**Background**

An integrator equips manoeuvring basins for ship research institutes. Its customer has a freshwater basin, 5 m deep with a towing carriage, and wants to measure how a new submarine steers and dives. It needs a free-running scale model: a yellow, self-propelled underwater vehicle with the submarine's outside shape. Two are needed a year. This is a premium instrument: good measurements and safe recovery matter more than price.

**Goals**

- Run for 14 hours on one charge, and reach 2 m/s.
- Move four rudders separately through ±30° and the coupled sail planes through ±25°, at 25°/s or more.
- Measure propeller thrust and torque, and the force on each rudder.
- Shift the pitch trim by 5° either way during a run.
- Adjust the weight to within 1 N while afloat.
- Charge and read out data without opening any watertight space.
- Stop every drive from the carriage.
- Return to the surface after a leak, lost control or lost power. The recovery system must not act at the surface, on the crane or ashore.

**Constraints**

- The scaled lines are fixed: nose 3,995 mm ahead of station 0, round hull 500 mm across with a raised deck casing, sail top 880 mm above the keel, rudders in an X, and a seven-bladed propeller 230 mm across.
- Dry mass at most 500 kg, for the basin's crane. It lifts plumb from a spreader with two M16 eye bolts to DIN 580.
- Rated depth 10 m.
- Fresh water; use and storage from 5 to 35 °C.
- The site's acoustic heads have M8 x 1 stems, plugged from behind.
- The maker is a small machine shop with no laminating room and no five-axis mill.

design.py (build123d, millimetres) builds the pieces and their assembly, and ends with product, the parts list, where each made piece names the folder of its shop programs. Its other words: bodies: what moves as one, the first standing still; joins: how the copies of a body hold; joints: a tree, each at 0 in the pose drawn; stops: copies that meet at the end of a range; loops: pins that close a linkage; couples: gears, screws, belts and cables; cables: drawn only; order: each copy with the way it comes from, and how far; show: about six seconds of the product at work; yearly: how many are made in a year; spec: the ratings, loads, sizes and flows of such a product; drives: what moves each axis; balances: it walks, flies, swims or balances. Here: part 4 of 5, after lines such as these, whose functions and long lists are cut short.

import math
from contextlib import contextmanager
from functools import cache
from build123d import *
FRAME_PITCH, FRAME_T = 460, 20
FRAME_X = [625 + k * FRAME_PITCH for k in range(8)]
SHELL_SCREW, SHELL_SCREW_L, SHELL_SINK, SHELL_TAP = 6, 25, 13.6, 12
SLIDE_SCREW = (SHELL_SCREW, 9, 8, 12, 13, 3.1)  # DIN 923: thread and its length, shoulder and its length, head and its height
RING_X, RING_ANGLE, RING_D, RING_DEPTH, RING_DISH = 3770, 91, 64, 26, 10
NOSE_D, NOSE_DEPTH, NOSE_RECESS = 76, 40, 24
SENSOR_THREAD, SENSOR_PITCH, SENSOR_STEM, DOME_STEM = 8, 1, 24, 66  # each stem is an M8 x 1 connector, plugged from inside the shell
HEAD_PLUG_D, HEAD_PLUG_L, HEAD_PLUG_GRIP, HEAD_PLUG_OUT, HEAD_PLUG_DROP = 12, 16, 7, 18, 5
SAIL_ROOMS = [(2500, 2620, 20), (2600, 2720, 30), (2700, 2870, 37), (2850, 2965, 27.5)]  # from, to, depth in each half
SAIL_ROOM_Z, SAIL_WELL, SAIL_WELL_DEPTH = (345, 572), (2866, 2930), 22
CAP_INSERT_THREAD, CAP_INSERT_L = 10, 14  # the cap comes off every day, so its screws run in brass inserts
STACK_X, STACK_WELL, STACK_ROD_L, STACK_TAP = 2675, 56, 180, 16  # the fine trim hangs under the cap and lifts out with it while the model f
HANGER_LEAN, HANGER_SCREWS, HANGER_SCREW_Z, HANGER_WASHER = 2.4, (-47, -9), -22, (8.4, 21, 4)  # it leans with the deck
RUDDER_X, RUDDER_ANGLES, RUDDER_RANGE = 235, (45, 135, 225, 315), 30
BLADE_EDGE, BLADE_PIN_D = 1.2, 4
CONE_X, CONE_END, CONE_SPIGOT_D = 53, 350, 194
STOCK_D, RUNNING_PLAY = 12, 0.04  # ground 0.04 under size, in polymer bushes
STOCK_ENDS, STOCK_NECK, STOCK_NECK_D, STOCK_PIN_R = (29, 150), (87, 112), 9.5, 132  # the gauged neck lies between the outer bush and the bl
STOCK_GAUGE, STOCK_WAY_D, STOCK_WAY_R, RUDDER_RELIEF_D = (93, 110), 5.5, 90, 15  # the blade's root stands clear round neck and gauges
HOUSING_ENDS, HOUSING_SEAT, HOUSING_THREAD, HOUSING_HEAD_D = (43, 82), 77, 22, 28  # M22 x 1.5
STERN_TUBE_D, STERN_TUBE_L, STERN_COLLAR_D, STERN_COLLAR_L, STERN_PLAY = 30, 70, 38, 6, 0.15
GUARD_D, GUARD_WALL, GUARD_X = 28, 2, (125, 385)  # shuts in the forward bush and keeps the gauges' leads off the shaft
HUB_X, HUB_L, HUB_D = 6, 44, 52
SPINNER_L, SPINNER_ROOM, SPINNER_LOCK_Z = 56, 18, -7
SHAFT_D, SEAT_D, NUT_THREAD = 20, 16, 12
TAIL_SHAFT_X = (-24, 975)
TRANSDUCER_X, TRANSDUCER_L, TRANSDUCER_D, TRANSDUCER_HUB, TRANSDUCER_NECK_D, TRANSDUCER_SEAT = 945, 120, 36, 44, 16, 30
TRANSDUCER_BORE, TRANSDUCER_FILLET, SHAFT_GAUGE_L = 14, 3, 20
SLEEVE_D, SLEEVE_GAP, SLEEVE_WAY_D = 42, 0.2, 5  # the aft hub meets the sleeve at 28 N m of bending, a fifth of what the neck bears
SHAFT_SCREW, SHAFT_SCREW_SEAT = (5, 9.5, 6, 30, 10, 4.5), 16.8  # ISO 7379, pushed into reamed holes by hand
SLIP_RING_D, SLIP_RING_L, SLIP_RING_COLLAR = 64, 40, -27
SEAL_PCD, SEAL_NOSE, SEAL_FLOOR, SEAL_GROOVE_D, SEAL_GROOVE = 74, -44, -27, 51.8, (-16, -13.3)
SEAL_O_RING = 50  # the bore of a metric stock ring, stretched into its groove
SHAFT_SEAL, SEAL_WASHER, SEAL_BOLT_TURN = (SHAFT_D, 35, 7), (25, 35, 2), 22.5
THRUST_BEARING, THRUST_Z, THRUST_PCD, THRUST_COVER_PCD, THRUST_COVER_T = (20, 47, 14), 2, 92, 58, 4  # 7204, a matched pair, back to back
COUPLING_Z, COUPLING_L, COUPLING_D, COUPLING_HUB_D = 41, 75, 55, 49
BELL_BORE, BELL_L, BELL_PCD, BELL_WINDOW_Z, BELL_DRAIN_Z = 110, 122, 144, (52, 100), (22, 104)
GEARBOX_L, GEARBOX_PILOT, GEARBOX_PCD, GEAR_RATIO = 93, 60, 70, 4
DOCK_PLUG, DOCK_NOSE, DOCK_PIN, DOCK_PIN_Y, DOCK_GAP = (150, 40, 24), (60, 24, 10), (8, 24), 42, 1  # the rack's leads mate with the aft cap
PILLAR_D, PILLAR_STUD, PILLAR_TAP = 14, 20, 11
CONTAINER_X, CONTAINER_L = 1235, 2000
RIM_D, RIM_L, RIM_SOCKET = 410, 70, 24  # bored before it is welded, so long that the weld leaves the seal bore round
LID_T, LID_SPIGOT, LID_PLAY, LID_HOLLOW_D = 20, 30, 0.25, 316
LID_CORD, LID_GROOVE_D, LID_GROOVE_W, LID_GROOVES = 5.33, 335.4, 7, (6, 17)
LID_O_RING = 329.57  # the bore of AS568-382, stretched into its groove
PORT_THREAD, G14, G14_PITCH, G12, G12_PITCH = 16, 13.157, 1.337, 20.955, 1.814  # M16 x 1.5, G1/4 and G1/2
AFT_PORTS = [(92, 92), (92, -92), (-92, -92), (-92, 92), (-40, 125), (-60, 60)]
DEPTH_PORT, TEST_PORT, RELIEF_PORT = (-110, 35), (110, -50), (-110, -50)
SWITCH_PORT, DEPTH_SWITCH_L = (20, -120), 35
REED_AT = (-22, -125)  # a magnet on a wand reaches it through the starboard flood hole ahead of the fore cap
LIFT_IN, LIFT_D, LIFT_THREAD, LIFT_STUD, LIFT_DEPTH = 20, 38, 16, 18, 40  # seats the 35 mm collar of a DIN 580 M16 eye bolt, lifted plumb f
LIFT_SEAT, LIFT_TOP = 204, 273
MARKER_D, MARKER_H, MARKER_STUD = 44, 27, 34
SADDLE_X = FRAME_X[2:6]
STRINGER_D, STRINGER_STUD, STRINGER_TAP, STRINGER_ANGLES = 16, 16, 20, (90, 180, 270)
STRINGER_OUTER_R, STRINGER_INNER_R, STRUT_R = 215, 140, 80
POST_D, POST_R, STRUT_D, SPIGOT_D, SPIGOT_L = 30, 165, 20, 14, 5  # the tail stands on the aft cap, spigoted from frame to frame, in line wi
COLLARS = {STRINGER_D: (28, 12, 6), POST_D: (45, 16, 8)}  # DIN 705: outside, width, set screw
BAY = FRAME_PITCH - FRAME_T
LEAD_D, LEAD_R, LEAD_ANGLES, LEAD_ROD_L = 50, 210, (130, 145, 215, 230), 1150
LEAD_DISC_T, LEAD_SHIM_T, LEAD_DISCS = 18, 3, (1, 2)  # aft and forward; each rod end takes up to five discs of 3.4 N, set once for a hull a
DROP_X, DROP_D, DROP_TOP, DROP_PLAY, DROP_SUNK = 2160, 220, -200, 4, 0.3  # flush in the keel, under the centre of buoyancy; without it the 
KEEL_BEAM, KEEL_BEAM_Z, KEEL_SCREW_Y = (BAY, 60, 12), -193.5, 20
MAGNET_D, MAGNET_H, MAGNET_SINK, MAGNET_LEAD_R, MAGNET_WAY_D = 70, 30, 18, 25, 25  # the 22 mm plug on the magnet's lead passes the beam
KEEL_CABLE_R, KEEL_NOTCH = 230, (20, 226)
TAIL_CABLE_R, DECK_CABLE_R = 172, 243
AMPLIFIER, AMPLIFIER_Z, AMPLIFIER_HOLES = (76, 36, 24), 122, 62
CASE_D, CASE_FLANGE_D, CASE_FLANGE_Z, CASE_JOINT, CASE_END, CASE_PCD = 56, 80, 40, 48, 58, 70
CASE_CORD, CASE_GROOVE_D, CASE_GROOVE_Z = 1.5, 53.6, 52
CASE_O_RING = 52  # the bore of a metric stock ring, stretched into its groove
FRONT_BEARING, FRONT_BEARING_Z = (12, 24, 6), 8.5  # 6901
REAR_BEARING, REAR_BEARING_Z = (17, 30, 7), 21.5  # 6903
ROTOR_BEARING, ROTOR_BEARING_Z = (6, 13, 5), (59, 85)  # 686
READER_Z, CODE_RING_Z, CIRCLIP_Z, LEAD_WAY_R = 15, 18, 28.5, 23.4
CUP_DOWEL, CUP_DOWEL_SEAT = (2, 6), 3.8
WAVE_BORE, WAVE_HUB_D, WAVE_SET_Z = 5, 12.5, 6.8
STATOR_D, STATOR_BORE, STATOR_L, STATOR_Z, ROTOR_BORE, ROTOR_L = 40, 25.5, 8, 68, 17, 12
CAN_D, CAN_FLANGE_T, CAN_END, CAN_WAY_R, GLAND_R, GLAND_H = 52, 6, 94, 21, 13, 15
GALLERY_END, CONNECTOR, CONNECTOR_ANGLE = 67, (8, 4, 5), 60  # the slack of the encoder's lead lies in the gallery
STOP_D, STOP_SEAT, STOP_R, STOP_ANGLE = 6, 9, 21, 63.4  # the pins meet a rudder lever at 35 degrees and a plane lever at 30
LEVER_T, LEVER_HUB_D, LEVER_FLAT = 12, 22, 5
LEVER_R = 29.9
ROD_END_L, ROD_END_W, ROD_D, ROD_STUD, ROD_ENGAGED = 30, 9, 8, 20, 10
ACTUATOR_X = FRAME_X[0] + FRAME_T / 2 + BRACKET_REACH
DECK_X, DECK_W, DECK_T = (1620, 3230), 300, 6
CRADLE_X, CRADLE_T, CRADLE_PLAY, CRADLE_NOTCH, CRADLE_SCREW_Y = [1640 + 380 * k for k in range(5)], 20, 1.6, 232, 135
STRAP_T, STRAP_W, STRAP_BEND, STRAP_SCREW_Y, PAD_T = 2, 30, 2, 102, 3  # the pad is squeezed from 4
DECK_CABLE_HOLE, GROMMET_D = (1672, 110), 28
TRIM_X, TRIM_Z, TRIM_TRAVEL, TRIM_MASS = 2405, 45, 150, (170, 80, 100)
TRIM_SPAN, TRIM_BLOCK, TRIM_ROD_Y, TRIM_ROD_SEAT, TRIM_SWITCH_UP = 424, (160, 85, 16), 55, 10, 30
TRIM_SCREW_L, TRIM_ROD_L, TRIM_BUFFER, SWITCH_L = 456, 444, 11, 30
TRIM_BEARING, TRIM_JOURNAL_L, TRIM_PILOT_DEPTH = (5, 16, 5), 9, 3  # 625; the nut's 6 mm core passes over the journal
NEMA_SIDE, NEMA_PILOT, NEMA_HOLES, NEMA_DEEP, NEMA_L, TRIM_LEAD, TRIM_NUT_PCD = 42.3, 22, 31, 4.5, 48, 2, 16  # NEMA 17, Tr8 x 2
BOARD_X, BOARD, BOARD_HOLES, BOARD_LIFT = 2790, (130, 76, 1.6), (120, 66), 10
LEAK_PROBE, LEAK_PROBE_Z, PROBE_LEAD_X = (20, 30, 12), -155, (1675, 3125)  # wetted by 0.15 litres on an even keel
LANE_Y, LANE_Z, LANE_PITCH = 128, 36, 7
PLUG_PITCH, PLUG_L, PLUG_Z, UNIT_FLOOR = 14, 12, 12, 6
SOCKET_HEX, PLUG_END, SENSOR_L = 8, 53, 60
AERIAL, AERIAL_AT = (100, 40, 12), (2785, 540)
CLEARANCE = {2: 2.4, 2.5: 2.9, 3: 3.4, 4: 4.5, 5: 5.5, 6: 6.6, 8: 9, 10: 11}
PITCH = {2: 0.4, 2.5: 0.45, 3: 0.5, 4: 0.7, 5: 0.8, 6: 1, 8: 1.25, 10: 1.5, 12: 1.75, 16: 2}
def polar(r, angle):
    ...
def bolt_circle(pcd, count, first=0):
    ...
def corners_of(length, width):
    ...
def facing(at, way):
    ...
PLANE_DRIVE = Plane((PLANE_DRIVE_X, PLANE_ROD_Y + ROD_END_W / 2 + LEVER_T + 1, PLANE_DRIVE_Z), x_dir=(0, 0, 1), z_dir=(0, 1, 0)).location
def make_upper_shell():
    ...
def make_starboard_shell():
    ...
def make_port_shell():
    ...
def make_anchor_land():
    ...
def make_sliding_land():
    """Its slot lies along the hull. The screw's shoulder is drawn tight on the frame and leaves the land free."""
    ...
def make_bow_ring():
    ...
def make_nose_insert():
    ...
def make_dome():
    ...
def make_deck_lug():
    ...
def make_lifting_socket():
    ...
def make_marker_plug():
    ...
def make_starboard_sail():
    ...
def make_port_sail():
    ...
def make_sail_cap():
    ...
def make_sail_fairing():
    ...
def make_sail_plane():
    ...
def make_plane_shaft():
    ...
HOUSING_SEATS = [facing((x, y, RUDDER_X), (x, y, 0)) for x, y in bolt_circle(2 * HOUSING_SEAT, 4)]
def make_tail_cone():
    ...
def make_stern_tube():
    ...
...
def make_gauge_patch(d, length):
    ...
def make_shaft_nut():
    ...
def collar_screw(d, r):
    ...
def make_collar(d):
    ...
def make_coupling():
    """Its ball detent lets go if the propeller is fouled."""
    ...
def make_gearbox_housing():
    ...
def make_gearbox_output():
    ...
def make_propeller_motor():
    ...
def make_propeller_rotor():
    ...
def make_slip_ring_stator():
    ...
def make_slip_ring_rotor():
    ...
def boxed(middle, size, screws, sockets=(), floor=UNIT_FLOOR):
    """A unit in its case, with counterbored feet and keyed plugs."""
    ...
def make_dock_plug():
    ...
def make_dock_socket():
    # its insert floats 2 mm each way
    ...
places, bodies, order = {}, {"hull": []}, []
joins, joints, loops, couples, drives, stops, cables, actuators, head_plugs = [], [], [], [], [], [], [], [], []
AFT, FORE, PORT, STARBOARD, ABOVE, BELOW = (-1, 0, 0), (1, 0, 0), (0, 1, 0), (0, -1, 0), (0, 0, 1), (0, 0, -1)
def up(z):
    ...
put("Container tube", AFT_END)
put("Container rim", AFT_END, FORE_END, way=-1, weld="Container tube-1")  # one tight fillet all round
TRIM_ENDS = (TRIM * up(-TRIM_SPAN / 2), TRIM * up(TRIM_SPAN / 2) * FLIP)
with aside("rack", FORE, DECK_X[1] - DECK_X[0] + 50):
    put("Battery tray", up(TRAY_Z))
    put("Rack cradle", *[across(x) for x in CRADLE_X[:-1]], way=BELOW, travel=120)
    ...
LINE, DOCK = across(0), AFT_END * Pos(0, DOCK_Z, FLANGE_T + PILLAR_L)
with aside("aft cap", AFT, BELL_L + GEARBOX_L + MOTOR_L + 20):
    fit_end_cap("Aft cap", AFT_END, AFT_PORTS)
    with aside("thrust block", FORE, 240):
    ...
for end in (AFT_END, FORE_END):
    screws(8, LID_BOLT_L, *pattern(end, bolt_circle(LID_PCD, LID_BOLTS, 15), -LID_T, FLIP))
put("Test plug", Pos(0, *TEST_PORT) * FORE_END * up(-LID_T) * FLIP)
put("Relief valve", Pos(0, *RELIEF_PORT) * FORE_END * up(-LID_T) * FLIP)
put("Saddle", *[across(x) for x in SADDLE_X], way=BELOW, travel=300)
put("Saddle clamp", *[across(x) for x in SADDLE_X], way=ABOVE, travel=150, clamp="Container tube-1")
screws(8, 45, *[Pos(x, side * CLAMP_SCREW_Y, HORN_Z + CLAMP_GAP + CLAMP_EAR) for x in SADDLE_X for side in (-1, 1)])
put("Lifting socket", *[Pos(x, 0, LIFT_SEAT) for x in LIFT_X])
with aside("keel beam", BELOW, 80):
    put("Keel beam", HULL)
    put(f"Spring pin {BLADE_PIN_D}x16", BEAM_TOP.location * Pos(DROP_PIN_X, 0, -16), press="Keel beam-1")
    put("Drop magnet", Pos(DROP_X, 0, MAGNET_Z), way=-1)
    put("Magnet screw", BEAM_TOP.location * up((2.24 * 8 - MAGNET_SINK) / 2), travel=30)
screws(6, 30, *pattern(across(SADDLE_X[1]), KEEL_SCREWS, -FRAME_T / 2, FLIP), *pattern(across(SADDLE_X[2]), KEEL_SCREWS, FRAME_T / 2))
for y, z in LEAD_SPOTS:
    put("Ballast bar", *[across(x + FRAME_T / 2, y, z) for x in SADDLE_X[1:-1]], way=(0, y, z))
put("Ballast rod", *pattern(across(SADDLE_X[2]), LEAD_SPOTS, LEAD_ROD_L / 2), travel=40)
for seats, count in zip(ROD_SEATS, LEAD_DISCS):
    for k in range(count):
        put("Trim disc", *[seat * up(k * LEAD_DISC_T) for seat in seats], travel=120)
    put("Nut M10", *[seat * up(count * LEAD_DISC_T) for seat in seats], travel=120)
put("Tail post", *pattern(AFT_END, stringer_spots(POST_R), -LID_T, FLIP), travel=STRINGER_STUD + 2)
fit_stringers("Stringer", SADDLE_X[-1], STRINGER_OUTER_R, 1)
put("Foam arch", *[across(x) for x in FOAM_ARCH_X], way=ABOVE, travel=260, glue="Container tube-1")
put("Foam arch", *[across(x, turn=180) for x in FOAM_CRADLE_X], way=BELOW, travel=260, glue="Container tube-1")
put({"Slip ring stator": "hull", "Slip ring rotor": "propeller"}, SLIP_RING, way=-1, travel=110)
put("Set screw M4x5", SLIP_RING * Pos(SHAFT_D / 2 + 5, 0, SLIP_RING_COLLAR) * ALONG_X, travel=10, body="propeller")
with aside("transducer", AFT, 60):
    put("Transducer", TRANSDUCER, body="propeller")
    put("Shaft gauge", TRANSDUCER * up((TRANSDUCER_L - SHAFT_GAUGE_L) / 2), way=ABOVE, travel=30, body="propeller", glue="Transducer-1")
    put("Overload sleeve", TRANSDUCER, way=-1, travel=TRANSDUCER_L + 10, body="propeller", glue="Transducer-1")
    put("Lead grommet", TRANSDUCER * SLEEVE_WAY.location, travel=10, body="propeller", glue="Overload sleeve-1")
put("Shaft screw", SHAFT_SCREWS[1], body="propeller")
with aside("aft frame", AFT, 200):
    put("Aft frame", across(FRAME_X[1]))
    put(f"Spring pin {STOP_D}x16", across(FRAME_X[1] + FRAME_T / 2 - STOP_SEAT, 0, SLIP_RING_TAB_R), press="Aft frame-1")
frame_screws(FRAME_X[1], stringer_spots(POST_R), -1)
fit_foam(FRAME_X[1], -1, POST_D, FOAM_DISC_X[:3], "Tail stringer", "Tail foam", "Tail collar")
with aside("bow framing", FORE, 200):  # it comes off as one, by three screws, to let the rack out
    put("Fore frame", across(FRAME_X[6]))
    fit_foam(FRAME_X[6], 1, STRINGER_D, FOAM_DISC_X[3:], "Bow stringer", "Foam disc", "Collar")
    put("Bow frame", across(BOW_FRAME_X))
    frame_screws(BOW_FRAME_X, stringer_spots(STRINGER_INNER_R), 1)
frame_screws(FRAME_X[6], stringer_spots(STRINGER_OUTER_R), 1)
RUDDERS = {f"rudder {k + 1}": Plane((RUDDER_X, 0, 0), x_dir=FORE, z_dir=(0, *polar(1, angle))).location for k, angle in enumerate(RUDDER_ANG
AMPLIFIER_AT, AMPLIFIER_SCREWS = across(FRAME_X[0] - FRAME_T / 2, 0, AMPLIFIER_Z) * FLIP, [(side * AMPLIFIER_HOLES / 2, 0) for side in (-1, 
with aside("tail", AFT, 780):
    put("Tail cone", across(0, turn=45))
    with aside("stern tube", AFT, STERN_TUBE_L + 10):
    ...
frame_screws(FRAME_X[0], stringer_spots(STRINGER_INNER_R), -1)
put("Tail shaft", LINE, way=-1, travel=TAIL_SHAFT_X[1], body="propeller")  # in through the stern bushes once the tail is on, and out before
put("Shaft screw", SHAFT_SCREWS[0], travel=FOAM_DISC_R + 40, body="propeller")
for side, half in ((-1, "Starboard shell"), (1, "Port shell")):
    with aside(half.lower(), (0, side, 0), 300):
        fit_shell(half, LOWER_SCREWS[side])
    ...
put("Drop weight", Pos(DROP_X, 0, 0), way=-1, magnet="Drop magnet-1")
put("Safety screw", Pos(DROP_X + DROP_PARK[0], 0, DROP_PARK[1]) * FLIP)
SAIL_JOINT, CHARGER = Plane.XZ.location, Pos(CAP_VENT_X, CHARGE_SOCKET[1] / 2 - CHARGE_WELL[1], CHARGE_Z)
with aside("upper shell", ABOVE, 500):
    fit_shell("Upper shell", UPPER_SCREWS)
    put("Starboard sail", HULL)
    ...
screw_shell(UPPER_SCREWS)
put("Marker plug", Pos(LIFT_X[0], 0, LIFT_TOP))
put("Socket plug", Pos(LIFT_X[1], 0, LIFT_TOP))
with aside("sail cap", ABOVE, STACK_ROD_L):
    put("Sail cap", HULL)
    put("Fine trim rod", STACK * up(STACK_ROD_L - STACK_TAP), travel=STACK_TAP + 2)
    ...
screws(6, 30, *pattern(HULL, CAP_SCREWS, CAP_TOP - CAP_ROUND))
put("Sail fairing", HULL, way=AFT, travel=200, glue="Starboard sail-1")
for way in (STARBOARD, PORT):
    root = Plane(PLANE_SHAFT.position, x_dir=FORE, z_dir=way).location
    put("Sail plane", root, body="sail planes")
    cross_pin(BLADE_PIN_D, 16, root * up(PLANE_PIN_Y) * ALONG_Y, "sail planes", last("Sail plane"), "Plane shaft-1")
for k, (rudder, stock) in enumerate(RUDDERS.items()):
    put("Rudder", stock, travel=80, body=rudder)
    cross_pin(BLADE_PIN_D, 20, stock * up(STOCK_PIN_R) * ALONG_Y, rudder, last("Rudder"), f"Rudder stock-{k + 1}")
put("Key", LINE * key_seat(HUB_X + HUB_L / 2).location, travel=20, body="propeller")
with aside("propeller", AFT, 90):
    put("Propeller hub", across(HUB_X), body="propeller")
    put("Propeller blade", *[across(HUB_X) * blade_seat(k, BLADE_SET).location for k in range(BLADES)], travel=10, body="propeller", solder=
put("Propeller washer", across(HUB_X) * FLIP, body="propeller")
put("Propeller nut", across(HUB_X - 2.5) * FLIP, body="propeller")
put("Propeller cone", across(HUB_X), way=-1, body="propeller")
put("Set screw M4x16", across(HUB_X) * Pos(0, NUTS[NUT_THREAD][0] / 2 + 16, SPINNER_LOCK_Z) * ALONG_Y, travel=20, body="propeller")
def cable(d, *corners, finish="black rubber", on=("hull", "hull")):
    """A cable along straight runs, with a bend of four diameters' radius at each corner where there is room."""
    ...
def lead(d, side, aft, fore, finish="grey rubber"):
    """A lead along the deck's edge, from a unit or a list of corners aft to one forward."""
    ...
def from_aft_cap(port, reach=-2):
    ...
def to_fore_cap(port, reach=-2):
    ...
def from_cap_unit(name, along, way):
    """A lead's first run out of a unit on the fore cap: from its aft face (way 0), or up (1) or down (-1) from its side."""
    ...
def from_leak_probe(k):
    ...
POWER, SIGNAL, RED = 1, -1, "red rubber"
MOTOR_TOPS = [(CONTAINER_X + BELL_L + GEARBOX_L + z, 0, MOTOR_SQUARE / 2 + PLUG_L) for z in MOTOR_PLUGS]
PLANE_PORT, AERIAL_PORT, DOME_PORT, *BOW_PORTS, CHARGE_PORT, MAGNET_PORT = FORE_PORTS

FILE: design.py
cable(6, *from_cap_unit("Charge diode", 8, 0), *to_fore_cap(CHARGE_PORT), finish=RED)
lead(5, POWER, [(TRIM_X - TRIM_SPAN / 2 - NEMA_L, NEMA_SIDE / 2, TRIM_Z)], "Trim drive")
MOTOR_LEAD, ENCODER_LEAD = ([top, (top[0], 0, 90)] for top in MOTOR_TOPS)
AFT_LEADS = [*[(6, POWER, from_aft_cap(port), "Rudder drive") for port in AFT_PORTS[:2]], (7, POWER, MOTOR_LEAD, "Propeller drive"), (5, SIGNAL, ENCODER_LEAD, "Propeller drive"),
             *[(4, SIGNAL, from_aft_cap(port), "Controller") for port in AFT_PORTS[4:]], *[(6, SIGNAL, from_aft_cap(port), "Rudder drive") for port in AFT_PORTS[2:4]],
             (4, SIGNAL, from_aft_cap(DEPTH_PORT, SENSOR_L), "Controller")]

for k, (d, side, corners, unit) in enumerate(AFT_LEADS):
    inlet = (DOCK * Pos(12 * (4 - k), DOCK_PLUG[1] / 2, DOCK_PLUG[2] / 2)).position
    cable(d, *corners, inlet + (0, 0, 34), inlet, finish="grey rubber")
    lead(d, side, "Dock socket", unit)
for pair in [("Propeller drive", "Rudder drive"), ("Rudder drive", "Trim drive"), ("Trim drive", "Controller"), ("Safety board", "Controller"), ("Controller", "Inertial unit"), ("Controller", "Link unit"),
             ("Controller", "Plane drive"), ("Controller", to_fore_cap(DEPTH_PORT, SENSOR_L))]:
    lead(4, SIGNAL, *pair)
for end in TRIM_ENDS:
    x, y, z = (end * Pos(0, TRIM_SWITCH_UP, TRIM_BUFFER - 1 - SWITCH_L)).position
    back = x + math.copysign(14, x - TRIM_X)
    lead(3, SIGNAL, [(x, y, z), (back, y, z), (back - 20, -110, z)], "Trim drive")
lead(3, SIGNAL, from_leak_probe(0), "Safety board")
lead(3, SIGNAL, "Safety board", from_leak_probe(1)[::-1])
for off in (-3, 3):
    lead(2, SIGNAL, "Main switch", [*[(PROBE_LEAD_X[1] + off, 5 - DECK_CABLE_HOLE[1], z) for z in (LANE_Z, -50)], (CRADLE_X[-1] + 20, off - 75, -80), *to_fore_cap((REED_AT[0] + off, REED_AT[1]), 10)])
lead(6, POWER, "Plane drive", [(CRADLE_X[-1] - 10, 115, 75), *to_fore_cap(PLANE_PORT)])
lead(4, POWER, "Controller", [(CRADLE_X[-1] - 10, 118, 55), *to_fore_cap((CHARGE_PORT[0] + 5, CHARGE_PORT[1]))])
PAST_DECK = {side: [(CRADLE_X[-1] + x, side * (DECK_W / 2 + 8), z) for x, z in ((-10, LANE_Z), (25, 12), (25, -25))] for side in (POWER, SIGNAL)}
lead(4, POWER, "Safety board", PAST_DECK[POWER] + from_cap_unit("Release relay", 0, 0)[::-1], RED)
lead(2, SIGNAL, "Controller", PAST_DECK[SIGNAL] + from_cap_unit("Reserve battery", -30, 0)[::-1])
SWITCH_LEADS = [[(CONTAINER_X + CONTAINER_L - DEPTH_SWITCH_L - back, SWITCH_PORT[0] + off, SWITCH_PORT[1]) for back in (0, 16)] for off in (-4, 4)]
MAGNET_LEADS = [to_fore_cap((MAGNET_PORT[0] + off, MAGNET_PORT[1]))[::-1] for off in (3, -3)]
for start, end in ((from_cap_unit("Reserve battery", 25, -1), SWITCH_LEADS[0]), (SWITCH_LEADS[1], from_cap_unit("Release relay", -10, -1)),
                   (from_cap_unit("Release relay", 10, -1), MAGNET_LEADS[0]), (MAGNET_LEADS[1], from_cap_unit("Reserve battery", 35, -1))):
    cable(2, *start, *end[::-1], finish=RED)
for k, port in enumerate((AERIAL_PORT, DOME_PORT, *BOW_PORTS)):
    lead(4, SIGNAL, "Link unit", [(PROBE_LEAD_X[1] - 20, 6 * k - 115, 85 + 5 * k), *to_fore_cap(port)])

# in each actuator a supply pair and a data pair, from the encoder's read head to its connector, and on round the gallery and past the stator to the gland's cable
SPLICE_Z, SLACK_Z = STATOR_Z + STATOR_L + 5, CASE_END + 3.5
for case, can in actuators:
    for off, colour in ((-0.65, RED), (0.65, "grey rubber")):
        in_case = lambda *points: [(case * Pos(*point)).position for point in points]
        round_by = lambda *angles: [(*polar(LEAD_WAY_R + off, angle), SLACK_Z) for angle in angles]
        cable(1.2, *in_case((14, off, READER_Z + 1.8), (LEAD_WAY_R - 1, off, READER_Z + 1.8), (LEAD_WAY_R - 1, off, SLACK_Z), *round_by(CONNECTOR_ANGLE + 10)), finish=colour)
        cable(1.2, *in_case(*round_by(*range(CONNECTOR_ANGLE - 10, -80, -30)), (-CAN_WAY_R - 1.4, off, SLACK_Z), (-CAN_WAY_R - 1.4, off, SPLICE_Z), *[(0, GLAND_R + off, SPLICE_Z)] * (can == case)),
              (can * Pos(GLAND_R, 0, SPLICE_Z)).position, finish=colour)

# in the water
AFT_PLUGS, FORE_PLUGS = CONTAINER_X - LID_T - PLUG_END, CONTAINER_X + CONTAINER_L + LID_T + PLUG_END
for k, (rudder, stock) in enumerate(RUDDERS.items()):
    local = lambda x, r, across_by=0: (stock * Pos(x - RUDDER_X, across_by, r)).position
    gland = LEVER_R + LEVER_T + 1 + CAN_END
    cable(6, local(ACTUATOR_X + GLAND_R, gland - CAN_END + SPLICE_Z), local(ACTUATOR_X + GLAND_R, TAIL_CABLE_R + 4), local(FRAME_X[1] - 10, TAIL_CABLE_R), (AFT_PLUGS - 25, *AFT_PORTS[k]), (AFT_PLUGS, *AFT_PORTS[k]))
    inlet = (AMPLIFIER_AT * Pos(10 * k - 15, 0, AMPLIFIER[2])).position
    cable(2, local(RUDDER_X, STOCK_WAY_R + 1), *[local(x, GUARD_D / 2 + 1.1) for x in (RUDDER_X, CONE_END + 20)], local(CONE_END + 90, 108), *[(CONE_END + 150, math.copysign(120, inlet.Y), 40)] * (k in (1, 2)),
          inlet + (-30, 0, 0), inlet, on=(rudder, "hull"))
cable(4, (AMPLIFIER_AT * Pos(AMPLIFIER[0] / 2, 0, 12)).position, (FRAME_X[0] - 45, -70, 115), local(FRAME_X[0] - 35, 135, 12), local(FRAME_X[0] + 20, 135, 12), local(ACTUATOR_X - 15, 165, 22), local(ACTUATOR_X + 70, TAIL_CABLE_R, 10),
      local(FRAME_X[1] - 10, TAIL_CABLE_R, 10), (AFT_PLUGS - 25, *AFT_PORTS[4]), (AFT_PLUGS, *AFT_PORTS[4]))
cable(4, (FRAME_X[1] + 30, *polar(SLIP_RING_D / 2, -45)), (FRAME_X[1] + 30, *AFT_PORTS[5]), (AFT_PLUGS, *AFT_PORTS[5]))
cable(1.5, *[(TRANSDUCER_X + x, y, 0) for x, y in ((TRANSDUCER_L / 2, 9), (TRANSDUCER_L / 2, SLEEVE_D / 2 + 3), (TRANSDUCER_L + 2, SLEEVE_D / 2 + 2), (TRANSDUCER_L + 12, 15))], on=("propeller", "propeller"))
UNDER_DECK = {angle: [(x, *polar(r, angle)) for x, r in ((SADDLE_X[-1], DECK_CABLE_R), (CONTAINER_X + CONTAINER_L - RIM_L, DECK_CABLE_R), (FORE_PLUGS + 40, RIM_D / 2))] for angle in (30, -30, -27)}
cable(6, *[(PLANE_DRIVE * Pos(-GLAND_R, 0, z)).position for z in (SPLICE_Z, CAN_END + 46)], *UNDER_DECK[30], (FORE_PLUGS + 40, *PLANE_PORT), (FORE_PLUGS, *PLANE_PORT))
cable(4, (AERIAL_AT[0], 6 - SAIL_ROOMS[2][2], AERIAL_AT[1] - AERIAL[1] / 2), (AERIAL_AT[0], -25, 470), (SAIL_WELL[0] + 14, -10, 390), (SAIL_WELL[0] + 14, -10, 265), (SAIL_WELL[0] + 14, -105, 225), *UNDER_DECK[-30],
      (FORE_PLUGS + 40, *AERIAL_PORT), (FORE_PLUGS, *AERIAL_PORT))
cable(6, CHARGER.position, (CHARGER * up(-100)).position, *[(SAIL_WELL[0] + 20, y, z) for y, z in ((-4, 400), (-4, 265), (-98, 230))], *UNDER_DECK[-27], (FORE_PLUGS + 40, *CHARGE_PORT), (FORE_PLUGS, *CHARGE_PORT))
for plug, port, lane in zip(head_plugs, (*BOW_PORTS, DOME_PORT), ((-8, 0), (8, 0), (0, -8), (0, 8))):
    tail = [(plug * Pos(HEAD_PLUG_OUT + out, 0, -inward)).position for out, inward in ((0, 0), (18, 0), (18, 60))]
    cable(4, *tail, (RING_X - 50, *lane), (FORE_PLUGS + 35, *lane), (FORE_PLUGS + 35, *port), (FORE_PLUGS, *port))
OVER_BEAM, BY_BEAM = BEAM_TOP.origin.Z + 3.5, KEEL_BEAM[1] / 2 + 8
cable(4, *[(DROP_X + MAGNET_LEAD_R, 0, z) for z in (MAGNET_Z, OVER_BEAM)], (DROP_X + MAGNET_D, 0, OVER_BEAM), (DROP_X + DROP_D / 2 + 10, BY_BEAM, OVER_BEAM), (BEAM_ENDS[1] - 100, BY_BEAM, -215), (BEAM_ENDS[1] - 40, 0, -KEEL_CABLE_R),
      (SADDLE_X[-1] + 40, 0, -KEEL_CABLE_R), (FORE_PLUGS - 30, MAGNET_PORT[0], -208), (FORE_PLUGS + 35, MAGNET_PORT[0], -200), (FORE_PLUGS + 35, *MAGNET_PORT), (FORE_PLUGS, *MAGNET_PORT))


# ======== Parts list
def thread(male, d, z0, z1, pitch=None, at=(0, 0)):
    return {"male": male, "d": d, "pitch": pitch or PITCH[d], "from": [*at, z0], "to": [*at, z1]}


def side_thread(d, mouth, depth, pitch=None):
    return {"male": False, "d": d, "pitch": pitch or PITCH[d], "from": list(mouth.origin), "to": list(mouth.offset(-depth).origin)}


def bought(name, material, finish, grams, *threads):
    return {"bought": name, "material": material, "finish": finish, "grams": grams, **({"threads": list(threads)} if threads else {})}


ALUMINIUM, STAINLESS, YELLOW = "aluminium 6061-T6", "stainless steel 316", "#f2dc12 paint"
MADE = {("PVC", YELLOW): ["Upper shell", "Starboard shell", "Port shell", "Starboard sail", "Port sail", "Anchor land", "Sliding land"],
        ("PA12", YELLOW): ["Sail fairing", "Dome"],
        (ALUMINIUM, YELLOW): ["Tail cone"],
        ("PVC", "black plastic"): ["Bow ring", "Marker plug"],
        ("PVC", "grey plastic"): ["Nose insert"],
        ("acrylic", "clear"): ["Deck lug"],
        ("acetal (POM)", "white plastic"): ["Rack cradle", "Rack hanger"],
        ("foam", "#d9d2b0 plastic"): ["Foam arch", "Foam disc", "Tail foam"],  # rigid closed-cell PVC foam of 160 kg/m3, sealed against water
        ("brass C360", "brass"): ["Propeller hub", "Propeller blade", "Propeller cone"],
        ("mild steel S235", "zinc steel"): ["Trim mass"],
        ("FR4", "green plastic"): ["Safety board"],
        ("aluminium 5052-H32", "aluminium"): ["Battery strap"],
        (ALUMINIUM, "aluminium"): ["Rack deck", "Battery tray", "Rack angle", "Trim block", "Bearing shield", "Thrust housing", "Thrust cover", "Motor bell"],
        (ALUMINIUM, "anodised aluminium"): ["Sail cap", "Sail plane", "Rudder", "Container tube", "Container rim", "Aft cap", "Fore cap", "Seal housing", "Saddle", "Saddle clamp", "Tail frame", "Aft frame",
                                            "Fore frame", "Bow frame", "Stringer", "Bow stringer", "Tail strut", "Actuator case", "Actuator can", "Actuator bracket", "Rudder lever", "Plane lever", "Shaft guard",
                                            "Tail stringer", "Tail post", "Plane bracket", "Keel beam"],
        ("stainless steel 420", "stainless steel"): ["Rudder stock", "Plane shaft", "Output shaft", "Drive shaft", "Transducer"],
        (STAINLESS, "stainless steel"): ["Lifting socket", "Stern tube", "Stock housing", "Rudder pushrod", "Plane pushrod", "Cup washer", "Rotor shaft",
                                         "Tail shaft", "Overload sleeve", "Dock pillar"],
        ("mild steel S235", YELLOW): ["Drop weight"]}
pieces = {name: {"folder": name.lower().replace(" ", "_"), "material": material, "finish": finish} for (material, finish), names in MADE.items() for name in names}

STUD = [thread(True, 10, -3, -STRINGER_STUD)]
FRAME_THREADS = {r: [thread(False, 10, -FRAME_T / 2, FRAME_T / 2, at=at) for at in stringer_spots(r)] for r in (STRINGER_OUTER_R, STRINGER_INNER_R)}
for name, planned in {"Stringer": STUD, "Bow stringer": STUD, "Tail strut": STUD, "Tail stringer": STUD, "Tail post": STUD, "Dock pillar": [thread(True, 6, -2, -PILLAR_STUD)],
                      "Aft cap": [*[thread(False, 10, -LID_T, STRINGER_STUD + 2 - LID_T, at=at) for at in stringer_spots(POST_R)], *[thread(False, 6, 0, -12, at=at) for at in PILLARS]],
                      "Saddle": FRAME_THREADS[STRINGER_OUTER_R], "Aft frame": FRAME_THREADS[STRINGER_INNER_R], "Fore frame": FRAME_THREADS[STRINGER_INNER_R],
                      "Tail cone": [*[thread(False, 10, CONE_END, CONE_END - STRINGER_STUD - 2, at=at) for at in bolt_circle(2 * STRUT_R, 4, 45)],
                                    *[side_thread(HOUSING_THREAD, seat, 16, 1.5) for seat in HOUSING_SEATS]],
                      "Stock housing": [thread(True, HOUSING_THREAD, HOUSING_SEAT - 3, HOUSING_SEAT - 16, 1.5)],
                      "Container rim": [side_thread(LIFT_THREAD, facing((0, LIFT_SEAT, LIFT_IN), PORT), LIFT_STUD + 3)],
                      "Lifting socket": [thread(True, LIFT_THREAD, -3, -LIFT_STUD), thread(False, LIFT_THREAD, LIFT_TOP - LIFT_SEAT, LIFT_TOP - LIFT_SEAT - LIFT_DEPTH)],
                      "Marker plug": [thread(True, LIFT_THREAD, -4, -MARKER_STUD)],
                      "Bow ring": [thread(False, SENSOR_THREAD, -RING_DISH, -RING_DEPTH, SENSOR_PITCH)], "Nose insert": [thread(False, SENSOR_THREAD, -NOSE_RECESS, -NOSE_DEPTH, SENSOR_PITCH)],
                      "Tail shaft": [thread(True, NUT_THREAD, HUB_X - 2, TAIL_SHAFT_X[0])], "Propeller cone": [thread(False, NUT_THREAD, -SPINNER_ROOM, TAIL_SHAFT_X[0] - HUB_X - 3)]}.items():
    pieces[name]["threads"] = planned

STANDARD = {"Shell screw": f"ISO10642 M{SHELL_SCREW}x{SHELL_SCREW_L}", "Jam nut": "ISO4035 M6", "Switch nut": "ISO4035 M8x1", "Nut M10": "ISO7040 M10", "Propeller nut": "ISO7040 M12", "Propeller washer": "ISO7089 M12",
            "Ballast rod": f"ROD M10x{LEAD_ROD_L}", "Socket plug": "ISO4026 M16x20", "Pivot screw": "ISO7380 M6x20", "Magnet screw": "ISO10642 M8x25",
            "Fine trim rod": f"ROD M10x{STACK_ROD_L}", "Safety screw": "ISO4762 M8x35"}
for kind, norm in (("Screw ", "ISO4762 "), ("Set screw ", "ISO4026 "), ("Pin ", "ISO2338 ")):
    STANDARD.update({name: name.replace(kind, norm) for name in places if name.startswith(kind)})
pieces.update({name: {"bought": norm, "material": STAINLESS, "finish": "stainless steel"} for name, norm in STANDARD.items()})
pieces.update({name: {"bought": STANDARD[name], "material": "alloy steel 42CrMo4", "finish": "blackened steel"} for name in ("Screw M2x8", "Screw M2.5x16", "Set screw M2x4")})  # class 12.9, dry in the actuators
pieces.update({f"Spring pin {d}x{length}": bought(f"stainless slotted spring pin ISO 8752 A {d} x {length}", "stainless spring steel 301", "stainless steel", round(0.0037 * d**2 * length, 1))
               for d, length in ((BLADE_PIN_D, 16), (BLADE_PIN_D, 20), (STOP_D, 16))})
pieces.update({name: bought(f"stainless shoulder screw {shoulder} x {length}, M{d}, {norm}", STAINLESS, "stainless steel", grams, thread(True, d, -length, -length - thread_l))
               for name, (d, thread_l, shoulder, length, *_), norm, grams in (("Shaft screw", SHAFT_SCREW, "ISO 7379", 11), ("Shell shoulder screw", SLIDE_SCREW, "low head to DIN 923 with hexagon socket", 10))})
pieces.update({f"Bearing {size} {which} ring": {"bought": f"BEARING {size}"} for size in (625, 686, 6901, 6903) for which in ("inner", "outer")})

LEAD_GRAMS = math.pi / 4 * (LEAD_D**2 - CLEARANCE[10] ** 2) * 0.01134  # a millimetre
REDUCER = "strain wave reducer, cup component set 11, 100 to 1, 5 N m, with dowel holes in the cup"
FRAMELESS = "frameless brushless motor kit 40 x 8, 24 V 2.7 A, 0.1 N m, Hall sensors"
GEARMOTOR = "brushless servo motor 48 V 750 W, 2.4 N m, with encoder and planetary gearbox 4 to 1"
STEPPER = f"lead screw stepper motor 17 x {NEMA_L}, Tr8 x {TRIM_LEAD}, {TRIM_SCREW_L} long, with end journal {TRIM_BEARING[0]} x {TRIM_JOURNAL_L}"
ROD_END = "female rod end M6, stainless, right-hand, bore 6, 6.8 kN"
SLIP = "sealed through-bore slip ring, bore 20, 6 ways, IP68, with bridge amplifier and torque tab"
THRUST = "angular contact ball bearing 7204 B, 20 x 47 x 14, universally matched for light preload"
pieces.update({
    "Circular spline": bought(REDUCER, "cast iron", "grey steel", 25),
    "Flexspline": {**bought(REDUCER, "alloy steel", "bright steel", 10), "flexible": True},
    "Wave generator": bought(REDUCER, "bearing steel", "bright steel", 15, *[side_thread(2, mouth, (WAVE_HUB_D - WAVE_BORE) / 2) for mouth in wave_screws(WAVE_HUB_D / 2, 0)]),
    "Actuator motor stator": bought(FRAMELESS, "laminated silicon steel", "copper", 61),
    "Actuator motor rotor": bought(FRAMELESS, "steel ring with neodymium magnets", "nickel", 22.4),
    "Encoder reader": bought("absolute magnetic ring encoder, read head 28 x 17, 14 bit, 5 V", "FR4", "green plastic", 2),
    "Encoder ring": bought("magnetic code ring 24 x 15 x 2 for an absolute encoder", "ferrite", "dark grey plastic", 3),
    "Encoder connector": bought("keyed wire-to-wire connector, plug and socket, 4 ways, 1 A", "PA66", "white plastic", 0.3),
    "Cup dowel": bought("hardened dowel pin ISO 8734 2 m6 x 6", "bearing steel", "bright steel", 0.15),
    "Circlip": {**bought("bore circlip DIN 472 30 x 1.2, groove 31.4 x 1.3", "spring steel", "blackened spring steel", 2), "flexible": True},
    "Actuator seal": bought("pressure shaft seal 12 x 22 x 7, short supported lip, 5 bar, nbr, stainless spring", "rubber", "black rubber", 4.1),
    "Shaft seal": bought("pressure shaft seal 20 x 35 x 7, short supported lip, 5 bar, nbr, stainless spring", "rubber", "black rubber", 9),
    "Lead grommet": bought(f"neoprene sleeve grommet {SLEEVE_WAY_D} x 3 for a 1.5 mm lead", "rubber", "black rubber", 0.1),
    "Slinger": bought("V-ring V-25A, nbr, for shafts 24 to 27", "rubber", "black rubber", 2),
    "Bracket washer": bought("thick stainless washer DIN 7349 8.4 x 21 x 4", STAINLESS, "stainless steel", 9.4),
    "Seal washer": bought("stainless support washer DIN 988 25 x 35 x 2", STAINLESS, "stainless steel", 7.5),
    "Actuator O-ring": {"bought": f"ORING {CASE_O_RING}x{CASE_CORD}"},
    "Cap O-ring": {"bought": f"ORING {LID_O_RING}x{LID_CORD}"},
    "Seal housing O-ring": {"bought": f"ORING {SEAL_O_RING}x2"},
    "Cable gland": bought("stainless cable gland M10 x 1, cable 4 to 6 mm, IP68 10 bar", STAINLESS, "stainless steel", 12, thread(True, 10, 0, -7, 1)),
    "Rod end": bought(ROD_END, STAINLESS, "stainless steel", 19.6, thread(False, 6, -ROD_END_L, 12 - ROD_END_L)),
    "Rod end ball": bought(ROD_END, STAINLESS, "chrome", 5.4),
    "Bush 12x12": bought("flanged plain bush 12 x 14 x 12, flange 20, plastic, for use under water", "acetal (POM) with solid lubricant", "dark grey plastic", 0.9),
    "Bush 12x9": bought("flanged plain bush 12 x 14 x 9, flange 20, plastic, for use under water", "acetal (POM) with solid lubricant", "dark grey plastic", 0.8),
    "Stern bush": bought("flanged plain bush 20 x 23 x 16.5, flange 30, plastic, for use under water", "acetal (POM) with solid lubricant", "dark grey plastic", 3),
    "Bearing 7204 inner ring": bought(THRUST, "bearing steel", "bright steel", 37),
    "Bearing 7204 outer ring": bought(THRUST, "bearing steel", "bright steel", 73),
    "Shaft nut": bought("self-locking shaft nut KM4, M20 x 1", "steel C45", "blackened steel", 19, thread(False, SHAFT_D, 0, 6, 1)),
    **{name: bought(f"stainless adjusting ring DIN 705 A {d}", STAINLESS, "stainless steel", grams, side_thread(COLLARS[d][2], collar_screw(d, COLLARS[d][0] / 2), (COLLARS[d][0] - d) / 2))
       for name, d, grams in (("Collar", STRINGER_D, 38), ("Tail collar", POST_D, 110))},
    "Key": bought("parallel key DIN6885 A 5 x 5 x 20, stainless", STAINLESS, "stainless steel", 3.7),
    "Coupling": bought(f"bellows safety coupling {COUPLING_D} x {COUPLING_L}, keyed bores 16 and 20, torque limiter set to 22 N m", "aluminium and steel", "aluminium", 400,
                       *[side_thread(6, facing((0, COUPLING_HUB_D / 2, z - COUPLING_Z), PORT), (COUPLING_HUB_D - d) / 2) for d, z in zip((SEAT_D, SHAFT_D), BELL_WINDOW_Z)]),
    "Gearbox housing": bought(GEARMOTOR, "steel", "grey steel", 1600, *[thread(False, 6, 0, 12, at=at) for at in bolt_circle(GEARBOX_PCD, 4, 45)]),
    "Gearbox output": bought(GEARMOTOR, "steel", "bright steel", 700),
    "Propeller motor": bought(GEARMOTOR, "aluminium, copper and laminated steel", "black paint", 2000),
    "Propeller motor rotor": bought(GEARMOTOR, "steel with neodymium magnets", "bright steel", 1000),
    "Slip ring stator": bought(SLIP, STAINLESS, "stainless steel", 380),
    "Slip ring rotor": bought(SLIP, STAINLESS, "stainless steel", 170, side_thread(4, facing((15, 0, SLIP_RING_COLLAR), FORE), 5)),
    "Shaft gauge": bought("potted semiconductor strain gauge bridges for thrust and torque, 350 ohm", "polyurethane", "amber plastic", 1),
    "Stock gauge": bought("potted strain gauge bridges, two for bending 12 mm apart and one for torque, 350 ohm", "polyurethane", "amber plastic", 0.4),
    "Gauge amplifier": bought("potted twelve-channel strain gauge amplifier 5 V 2 W, IP68", "polyurethane", "black plastic", 90),
    "Bulkhead socket": bought("underwater bulkhead connector M16 x 1.5 with its O-ring, 16 ways, 10 A", STAINLESS, "stainless steel", 55, thread(True, PORT_THREAD, 0, -18, 1.5), thread(True, 14, SOCKET_HEX, 20, 1)),
    "Cable plug": bought("moulded underwater cable connector with locking sleeve, 16 ways, 10 A", "polyurethane", "black plastic", 25, thread(False, 14, SOCKET_HEX, 21, 1)),
    "Depth sensor": bought("absolute pressure sensor 0 to 2.5 bar, G1/4 with its seal, 5 V", STAINLESS, "stainless steel", 90, thread(True, G14, 0, -12, G14_PITCH)),
    "Test plug": bought("screw plug DIN908 G1/4 with captive seal, stainless", STAINLESS, "stainless steel", 16, thread(True, G14, 0, -12, G14_PITCH)),
    "Relief valve": bought("stainless pressure relief valve G1/2 with its seal, opens at 0.2 bar, with pull knob", STAINLESS, "stainless steel", 130, thread(True, G12, 0, -14, G12_PITCH)),
    "Drop magnet": bought(f"potted permanent holding magnet {MAGNET_D} x {MAGNET_H}, 700 N, with release coil 24 V 12 W, IP68", "steel with neodymium magnets", "nickel", 750, thread(False, 8, 0, -16)),
    "Reserve battery": bought("primary lithium battery pack 24 V 1.5 Ah in its case, with protection fuse and thermistor", "ABS", "blue plastic", 190),
    "Release relay": bought("relay in its case, coil 24 V 0.5 W, normally closed contact 30 V 5 A with flywheel diode", "PA6", "black plastic", 50),
    "Depth switch": bought("absolute pressure switch 30 V 2 A, closes above 1.15 bar, G1/4 with its seal", STAINLESS, "stainless steel", 70, thread(True, G14, 0, -12, G14_PITCH)),
    "Charge diode": bought("blocking diode module 100 V 20 A on an insulated base, with bleed resistor at its input", "aluminium", "black paint", 70),
    "Dock plug": bought("blind-mate rack connector, plug with guide pins, 4 ways 40 A and 96 ways 7 A", "PA6", "grey plastic", 260),
    "Dock socket": bought("blind-mate rack connector, floating socket in its case, 4 ways 40 A and 96 ways 7 A", "PA6", "grey plastic", 380),
    "Reed switch": bought("reed switch in a flat case, 100 V 0.5 A", "ABS", "black plastic", 5),
    "Leak probe": bought("leak probe with two gold electrodes", "ABS", "blue plastic", 6),
    "Position transducer": bought("potted acoustic position transducer, M8 x 1 connector stem, IP68", "polyurethane", "#f2dc12 plastic", 15, thread(True, SENSOR_THREAD, 0, -SENSOR_STEM, SENSOR_PITCH)),
    "Nose sensor": bought("potted acoustic range sensor, M8 x 1 connector stem, IP68", "polyurethane", "#c9a414 plastic", 20, thread(True, SENSOR_THREAD, 0, -SENSOR_STEM, SENSOR_PITCH)),
    "Link transducer": bought("potted acoustic modem transducer, 42 across, M8 x 1 connector stem, IP68", "polyurethane", "#a8822c plastic", 55,
                              thread(True, SENSOR_THREAD, HEAD_PLUG_GRIP + 2 - DOME_STEM, -DOME_STEM, SENSOR_PITCH)),
    "Head plug": bought("moulded underwater cable connector M8 x 1, angled, 3 ways", "polyurethane", "black plastic", 5, thread(False, SENSOR_THREAD, HEAD_PLUG_GRIP, 0, SENSOR_PITCH)),
    "Aerial": bought("potted radio aerial 433 MHz, IP68", "polyurethane", "black plastic", 60),
    "Ballast bar": bought(f"coated lead ballast bar {LEAD_D} x {BAY}, bore 11", "lead", "dark grey paint", round(LEAD_GRAMS * BAY)),
    "Trim disc": bought(f"coated lead disc {LEAD_D} x {LEAD_DISC_T}, bore 11", "lead", "dark grey paint", round(LEAD_GRAMS * LEAD_DISC_T)),
    "Fine trim disc": bought(f"coated lead disc {LEAD_D} x {LEAD_SHIM_T}, bore 11", "lead", "dark grey paint", round(LEAD_GRAMS * LEAD_SHIM_T)),
    "Trim motor": bought(STEPPER, "laminated steel", "black paint", 280, *[thread(False, 3, 0, -NEMA_DEEP, at=at) for at in corners_of(NEMA_HOLES, NEMA_HOLES)]),
    "Trim screw": bought(STEPPER, "stainless steel 304", "rolled steel", 240, thread(True, 8, 3, TRIM_SCREW_L - TRIM_JOURNAL_L, TRIM_LEAD)),
    "Trim nut": bought(STEPPER, "brass", "brass", 14, thread(False, 8, -3.5, 11.5, TRIM_LEAD)),
    "Guide rod": bought(f"hardened and ground shaft 12 h6 x {TRIM_ROD_L}", "hardened shaft steel", "chrome", 393),
    "Trim buffer": bought(f"rubber buffer ring 12 x 20 x {TRIM_BUFFER}", "rubber", "black rubber", 3),
    "Grommet": bought(f"EPDM grommet for a {GROMMET_D} mm hole in {DECK_T} mm plate", "rubber", "black rubber", 3.5),
    "Battery pad": bought(f"self-adhesive sponge rubber strip {STRAP_W} x 150 x {PAD_T + 1}", "foam", "black rubber", 3),
    # the limit switches sense the steel mass 2 mm before it meets its buffers, and are never touched
    "Limit switch": bought("inductive limit and home switch M8 x 1, range 4 mm, 24 V", "stainless steel 304", "stainless steel", 10, thread(True, 8, 0, -SWITCH_L, 1)),
    "Cap insert": bought(f"brass threaded insert M6, outside M{CAP_INSERT_THREAD} x {CAP_INSERT_L}, with epoxy locking coat", "brass", "brass", 5,
                         thread(True, CAP_INSERT_THREAD, 0, -CAP_INSERT_L), thread(False, 6, 0, -CAP_INSERT_L)),
    "Standoff": bought("brass board standoff M3 x 10 with stud", "brass", "brass", 2.2, thread(True, 3, 0, -6), thread(False, 3, BOARD_LIFT, 2)),
    "Battery": bought("lithium-ion battery module 48 V 13 Ah with management, protection and thermistor", "ABS", "blue plastic", 6250),
    "Main fuse": bought("fuse holder with fuse 58 V 30 A", "PA6", "black plastic", 110),
    "Charge fuse": bought("fuse holder with fuse 58 V 15 A", "PA6", "black plastic", 60),
    "Charging socket": bought("potted underwater charging socket 60 V 15 A with four Ethernet contacts and blanking cap", "polyurethane", "black plastic", 70),
    "Main switch": bought("solid-state main switch 60 V 50 A with reed input, precharge and a 30 A trip that the reed resets", "aluminium", "black paint", 280),
    "Drive contactor": bought("contactor 48 V 50 A, coil 24 V 4 W, with mirror contact", "PA6", "grey plastic", 420),
    "Precharge relay": bought("precharge relay 60 V 10 A with its 10 ohm 50 W resistor, coil 24 V 0.5 W", "PA6", "black plastic", 110),
    "Propeller drive": bought("servo drive 48 V 20 A, 40 A peak, CAN", "aluminium", "dark grey paint", 900),
    "Rudder drive": bought("four-axis servo drive 24 V, 4 x 3 A, 8 A peak, CAN", "aluminium", "dark grey paint", 800),
    "Plane drive": bought("servo drive 24 V 3 A, 8 A peak, CAN", "aluminium", "dark grey paint", 180),
    "Trim drive": bought("stepper drive 24 V 2 A with limit inputs, CAN", "aluminium", "dark grey paint", 260),

    "Converter 24 V": bought("isolated DC-DC converter 48 V to 24 V 25 A with fused outputs", "aluminium", "aluminium", 650),
    "Converter 5 V": bought("isolated DC-DC converter 48 V to 5 V 10 A and 24 V 1.5 A with fused outputs", "aluminium", "aluminium", 300),
    "Controller": bought("real-time controller and logger 5 V 15 W with analogue, serial and CAN cards", "aluminium", "grey paint", 1600),
    "Inertial unit": bought("inertial measurement unit with fibre-optic gyroscopes, 5 V 6 W", "aluminium", "orange paint", 750),
    "Link unit": bought("radio and acoustic link unit 5 V 8 W", "aluminium", "grey paint", 480),
})


def placed(name, piece):
    return [place * piece for place in places[name]]


if __name__ == "__main__":
    assembly = Compound(children=[
        *placed("Upper shell", make_upper_shell()),  # Upper shell
        *placed("Starboard shell", make_starboard_shell()),  # Starboard shell
        *placed("Port shell", make_port_shell()),  # Port shell
        *placed("Starboard sail", make_starboard_sail()),  # Starboard sail
        *placed("Port sail", make_port_sail()),  # Port sail
        *placed("Sail fairing", make_sail_fairing()),  # Sail fairing
        *placed("Dome", make_dome()),  # Dome
        *placed("Tail cone", make_tail_cone()),  # Tail cone
        *placed("Bow ring", make_bow_ring()),  # Bow ring
        *placed("Marker plug", make_marker_plug()),  # Marker plug
        *placed("Nose insert", make_nose_insert()),  # Nose insert
        *placed("Deck lug", make_deck_lug()),  # Deck lug
        *placed("Rack cradle", make_rack_cradle()),  # Rack cradle
        *placed("Rack hanger", make_rack_hanger()),  # Rack hanger
        *placed("Foam arch", make_foam_arch()),  # Foam arch
        *placed("Foam disc", make_foam_disc()),  # Foam disc
        *placed("Tail foam", make_tail_foam()),  # Tail foam
        *placed("Propeller hub", make_propeller_hub()),  # Propeller hub
        *placed("Propeller blade", make_propeller_blade()),  # Propeller blade
        *placed("Propeller cone", make_propeller_cone()),  # Propeller cone
        *placed("Trim mass", make_trim_mass()),  # Trim mass
        *placed("Safety board", make_safety_board()),  # Safety board
        *placed("Battery strap", make_battery_strap()),  # Battery strap
        *placed("Rack deck", make_rack_deck()),  # Rack deck
        *placed("Battery tray", make_battery_tray()),  # Battery tray
        *placed("Rack angle", make_rack_angle()),  # Rack angle
        *placed("Trim block", make_trim_block()),  # Trim block
        *placed("Bearing shield", make_bearing_shield()),  # Bearing shield
        *placed("Thrust housing", make_thrust_housing()),  # Thrust housing
        *placed("Thrust cover", make_thrust_cover()),  # Thrust cover
        *placed("Motor bell", make_motor_bell()),  # Motor bell
        *placed("Sail cap", make_sail_cap()),  # Sail cap
        *placed("Sail plane", make_sail_plane()),  # Sail plane
        *placed("Rudder", make_rudder()),  # Rudder
        *placed("Container tube", make_container_tube()),  # Container tube
        *placed("Container rim", make_container_rim()),  # Container rim
        *placed("Aft cap", make_aft_cap()),  # Aft cap
        *placed("Fore cap", make_fore_cap()),  # Fore cap
        *placed("Seal housing", make_seal_housing()),  # Seal housing
        *placed("Saddle", make_saddle()),  # Saddle
        *placed("Saddle clamp", make_saddle_clamp()),  # Saddle clamp
        *placed("Tail frame", make_tail_frame()),  # Tail frame
        *placed("Aft frame", make_aft_frame()),  # Aft frame
        *placed("Fore frame", make_fore_frame()),  # Fore frame
        *placed("Bow frame", make_bow_frame()),  # Bow frame
        *placed("Stringer", make_stringer()),  # Stringer
        *placed("Bow stringer", make_bow_stringer()),  # Bow stringer
        *placed("Tail strut", make_tail_strut()),  # Tail strut
        *placed("Actuator case", make_actuator_case()),  # Actuator case
        *placed("Actuator can", make_actuator_can()),  # Actuator can
        *placed("Actuator bracket", make_actuator_bracket()),  # Actuator bracket
        *placed("Rudder lever", make_rudder_lever()),  # Rudder lever
        *placed("Plane lever", make_plane_lever()),  # Plane lever
        *placed("Shaft guard", make_shaft_guard()),  # Shaft guard
        *placed("Tail stringer", make_tail_stringer()),  # Tail stringer
        *placed("Tail post", make_tail_post()),  # Tail post
        *placed("Plane bracket", make_plane_bracket()),  # Plane bracket
        *placed("Keel beam", make_keel_beam()),  # Keel beam
        *placed("Rudder stock", make_rudder_stock()),  # Rudder stock
        *placed("Plane shaft", make_plane_shaft()),  # Plane shaft
        *placed("Lifting socket", make_lifting_socket()),  # Lifting socket
        *placed("Stern tube", make_stern_tube()),  # Stern tube
        *placed("Stock housing", make_stock_housing()),  # Stock housing
        *placed("Rudder pushrod", make_rudder_pushrod()),  # Rudder pushrod
        *placed("Plane pushrod", make_plane_pushrod()),  # Plane pushrod
        *placed("Output shaft", make_output_shaft()),  # Output shaft
        *placed("Cup washer", make_cup_washer()),  # Cup washer
        *placed("Rotor shaft", make_rotor_shaft()),  # Rotor shaft
        *placed("Tail shaft", make_tail_shaft()),  # Tail shaft
        *placed("Transducer", make_transducer()),  # Transducer
        *placed("Drive shaft", make_drive_shaft()),  # Drive shaft
        *placed("Dock pillar", make_dock_pillar()),  # Dock pillar
        *placed("Drop weight", make_drop_weight()),  # Drop weight
        *placed("Anchor land", make_anchor_land()),  # Anchor land
        *placed("Sliding land", make_sliding_land()),  # Sliding land
        *placed("Overload sleeve", make_overload_sleeve()),  # Overload sleeve
        *placed("Shell shoulder screw", make_shoulder_screw(*SLIDE_SCREW)),  # Shell shoulder screw
        *placed("Shaft screw", make_shoulder_screw(*SHAFT_SCREW)),  # Shaft screw
        *placed("Safety screw", make_cap_screw(8, 35)),  # Safety screw
        *placed("Fine trim rod", ring(0, 10, STACK_ROD_L, -STACK_ROD_L)),  # Fine trim rod
        *placed("Shell screw", make_sunk_screw(SHELL_SCREW, SHELL_SCREW_L)),  # Shell screw
        *placed("Magnet screw", make_sunk_screw(8, 25)),  # Magnet screw
        *placed("Pivot screw", make_pivot_screw()),  # Pivot screw
        *placed("Bracket washer", ring(*HANGER_WASHER)),  # Bracket washer
        *placed("Jam nut", make_nut(6)),  # Jam nut
        *placed("Switch nut", make_nut(8)),  # Switch nut
        *placed("Nut M10", make_lock_nut(10)),  # Nut M10
        *placed("Cap insert", make_threaded_insert(6, CAP_INSERT_THREAD, CAP_INSERT_L)),  # Cap insert
        *placed("Propeller nut", make_lock_nut(NUT_THREAD)),  # Propeller nut
        *placed("Propeller washer", ring(13, 24, 2.5)),  # Propeller washer
        *placed("Ballast rod", ring(0, 10, LEAD_ROD_L, -LEAD_ROD_L)),  # Ballast rod
        *placed("Socket plug", make_set_screw(LIFT_THREAD, 20)),  # Socket plug
        *placed("Screw M6x20", make_cap_screw(6, 20)),  # Screw M6x20
        *placed("Screw M4x12", make_cap_screw(4, 12)),  # Screw M4x12
        *placed("Screw M4x8", make_cap_screw(4, 8)),  # Screw M4x8
        *placed("Screw M3x20", make_cap_screw(3, 20)),  # Screw M3x20
        *placed("Screw M3x10", make_cap_screw(3, 10)),  # Screw M3x10
        *placed("Screw M3x6", make_cap_screw(3, 6)),  # Screw M3x6
        *placed("Screw M6x16", make_cap_screw(6, 16)),  # Screw M6x16
        *placed("Screw M6x12", make_cap_screw(6, 12)),  # Screw M6x12
        *placed("Screw M8x35", make_cap_screw(8, 35)),  # Screw M8x35
        *placed("Screw M8x45", make_cap_screw(8, 45)),  # Screw M8x45
        *placed("Screw M2x8", make_cap_screw(2, 8)),  # Screw M2x8
        *placed("Screw M2.5x16", make_cap_screw(2.5, 16)),  # Screw M2.5x16
        *placed("Screw M4x25", make_cap_screw(4, 25)),  # Screw M4x25
        *placed("Screw M6x30", make_cap_screw(6, 30)),  # Screw M6x30
        *placed("Screw M5x25", make_cap_screw(5, 25)),  # Screw M5x25
        *placed("Set screw M6x8", make_set_screw(6, 8)),  # Set screw M6x8
        *placed("Set screw M8x8", make_set_screw(8, 8)),  # Set screw M8x8
        *placed("Set screw M2x4", make_set_screw(2, 4)),  # Set screw M2x4
        *placed("Set screw M4x5", make_set_screw(4, 5)),  # Set screw M4x5
        *placed("Set screw M4x16", make_set_screw(4, 16)),  # Set screw M4x16
        *placed("Pin 6x20", make_pin(6, 20)),  # Pin 6x20
        *placed("Pin 4x16", make_pin(4, 16)),  # Pin 4x16
        *placed("Spring pin 4x16", make_spring_pin(4, 16)),  # Spring pin 4x16
        *placed("Spring pin 4x20", make_spring_pin(4, 20)),  # Spring pin 4x20
        *placed("Spring pin 6x16", make_spring_pin(6, 16)),  # Spring pin 6x16
        *placed("Bearing 625 inner ring", make_inner_ring(*TRIM_BEARING)),  # Bearing 625 inner ring
        *placed("Bearing 625 outer ring", make_outer_ring(*TRIM_BEARING)),  # Bearing 625 outer ring
        *placed("Bearing 686 inner ring", make_inner_ring(*ROTOR_BEARING)),  # Bearing 686 inner ring
        *placed("Bearing 686 outer ring", make_outer_ring(*ROTOR_BEARING)),  # Bearing 686 outer ring
        *placed("Bearing 6901 inner ring", make_inner_ring(*FRONT_BEARING)),  # Bearing 6901 inner ring
        *placed("Bearing 6901 outer ring", make_outer_ring(*FRONT_BEARING)),  # Bearing 6901 outer ring
        *placed("Bearing 6903 inner ring", make_inner_ring(*REAR_BEARING)),  # Bearing 6903 inner ring
        *placed("Bearing 6903 outer ring", make_outer_ring(*REAR_BEARING)),  # Bearing 6903 outer ring
        *placed("Circular spline", make_circular_spline()),  # Circular spline
        *placed("Flexspline", make_flexspline()),  # Flexspline
        *placed("Wave generator", make_wave_generator()),  # Wave generator
        *placed("Actuator motor stator", make_motor_stator()),  # Actuator motor stator
        *placed("Actuator motor rotor", ring(ROTOR_BORE, STATOR_BORE - 0.8, ROTOR_L)),  # Actuator motor rotor
        *placed("Encoder reader", ring(17, 27.9, 2.5)),  # Encoder reader
        *placed("Encoder ring", ring(15.04, 24, 2)),  # Encoder ring
        *placed("Encoder connector", make_block(*CONNECTOR, 0.5)),  # Encoder connector
        *placed("Cup dowel", make_pin(*CUP_DOWEL)),  # Cup dowel
        *placed("Circlip", make_circlip()),  # Circlip
        *placed("Actuator seal", make_lip_seal(STOCK_D, 22, 7)),  # Actuator seal
        *placed("Shaft seal", make_lip_seal(*SHAFT_SEAL)),  # Shaft seal
        *placed("Slinger", make_slinger()),  # Slinger
        *placed("Lead grommet", ring(1.5, SLEEVE_WAY_D, 3, -3)),  # Lead grommet
        *placed("Seal washer", ring(*SEAL_WASHER)),  # Seal washer
        *placed("Actuator O-ring", make_o_ring(CASE_GROOVE_D, CASE_CORD)),  # Actuator O-ring
        *placed("Cap O-ring", make_o_ring(LID_GROOVE_D, LID_CORD)),  # Cap O-ring
        *placed("Seal housing O-ring", make_o_ring(SEAL_GROOVE_D, 2)),  # Seal housing O-ring
        *placed("Cable gland", make_fitting(10, 7, 13, 4, 12, GLAND_H, 6)),  # Cable gland
        *placed("Rod end", make_rod_end()),  # Rod end
        *placed("Rod end ball", make_rod_end_ball()),  # Rod end ball
        *placed("Bush 12x12", make_bush(STOCK_D, 14, 12, 20, 1)),  # Bush 12x12
        *placed("Bush 12x9", make_bush(STOCK_D, 14, 9, 20, 1)),  # Bush 12x9
        *placed("Stern bush", make_bush(SHAFT_D, 23, 16.5, 30, 1.5, STERN_PLAY)),  # Stern bush
        *placed("Bearing 7204 inner ring", make_inner_ring(*THRUST_BEARING)),  # Bearing 7204 inner ring
        *placed("Bearing 7204 outer ring", make_outer_ring(*THRUST_BEARING)),  # Bearing 7204 outer ring
        *placed("Shaft nut", make_shaft_nut()),  # Shaft nut
        *placed("Collar", make_collar(STRINGER_D)),  # Collar
        *placed("Tail collar", make_collar(POST_D)),  # Tail collar
        *placed("Key", make_key()),  # Key
        *placed("Coupling", make_coupling()),  # Coupling
        *placed("Gearbox housing", make_gearbox_housing()),  # Gearbox housing
        *placed("Gearbox output", make_gearbox_output()),  # Gearbox output
        *placed("Propeller motor", make_propeller_motor()),  # Propeller motor
        *placed("Propeller motor rotor", make_propeller_rotor()),  # Propeller motor rotor
        *placed("Slip ring stator", make_slip_ring_stator()),  # Slip ring stator
        *placed("Slip ring rotor", make_slip_ring_rotor()),  # Slip ring rotor
        *placed("Shaft gauge", make_gauge_patch(TRANSDUCER_NECK_D, SHAFT_GAUGE_L)),  # Shaft gauge
        *placed("Stock gauge", make_gauge_patch(STOCK_NECK_D, STOCK_GAUGE[1] - STOCK_GAUGE[0])),  # Stock gauge
        *placed("Gauge amplifier", boxed(0, AMPLIFIER, AMPLIFIER_SCREWS)),  # Gauge amplifier
        *placed("Bulkhead socket", make_fitting(PORT_THREAD, 18, 22, SOCKET_HEX, 14, 20)),  # Bulkhead socket
        *placed("Cable plug", make_cable_plug()),  # Cable plug
        *placed("Depth sensor", make_fitting(G14, 12, 22, 10, 21, SENSOR_L)),  # Depth sensor
        *placed("Test plug", make_test_plug()),  # Test plug
        *placed("Relief valve", make_relief_valve()),  # Relief valve
        *placed("Drop magnet", make_drop_magnet()),  # Drop magnet
        *placed("Dock plug", make_dock_plug()),  # Dock plug
        *placed("Dock socket", make_dock_socket()),  # Dock socket
        *placed("Reed switch", make_block(30, 14, 10)),  # Reed switch
        *placed("Leak probe", boxed(0, LEAK_PROBE, [(0, 0)], floor=UNIT_FLOOR / 2)),  # Leak probe
        *placed("Position transducer", make_acoustic_head(28, RING_DISH - 1, 8)),  # Position transducer
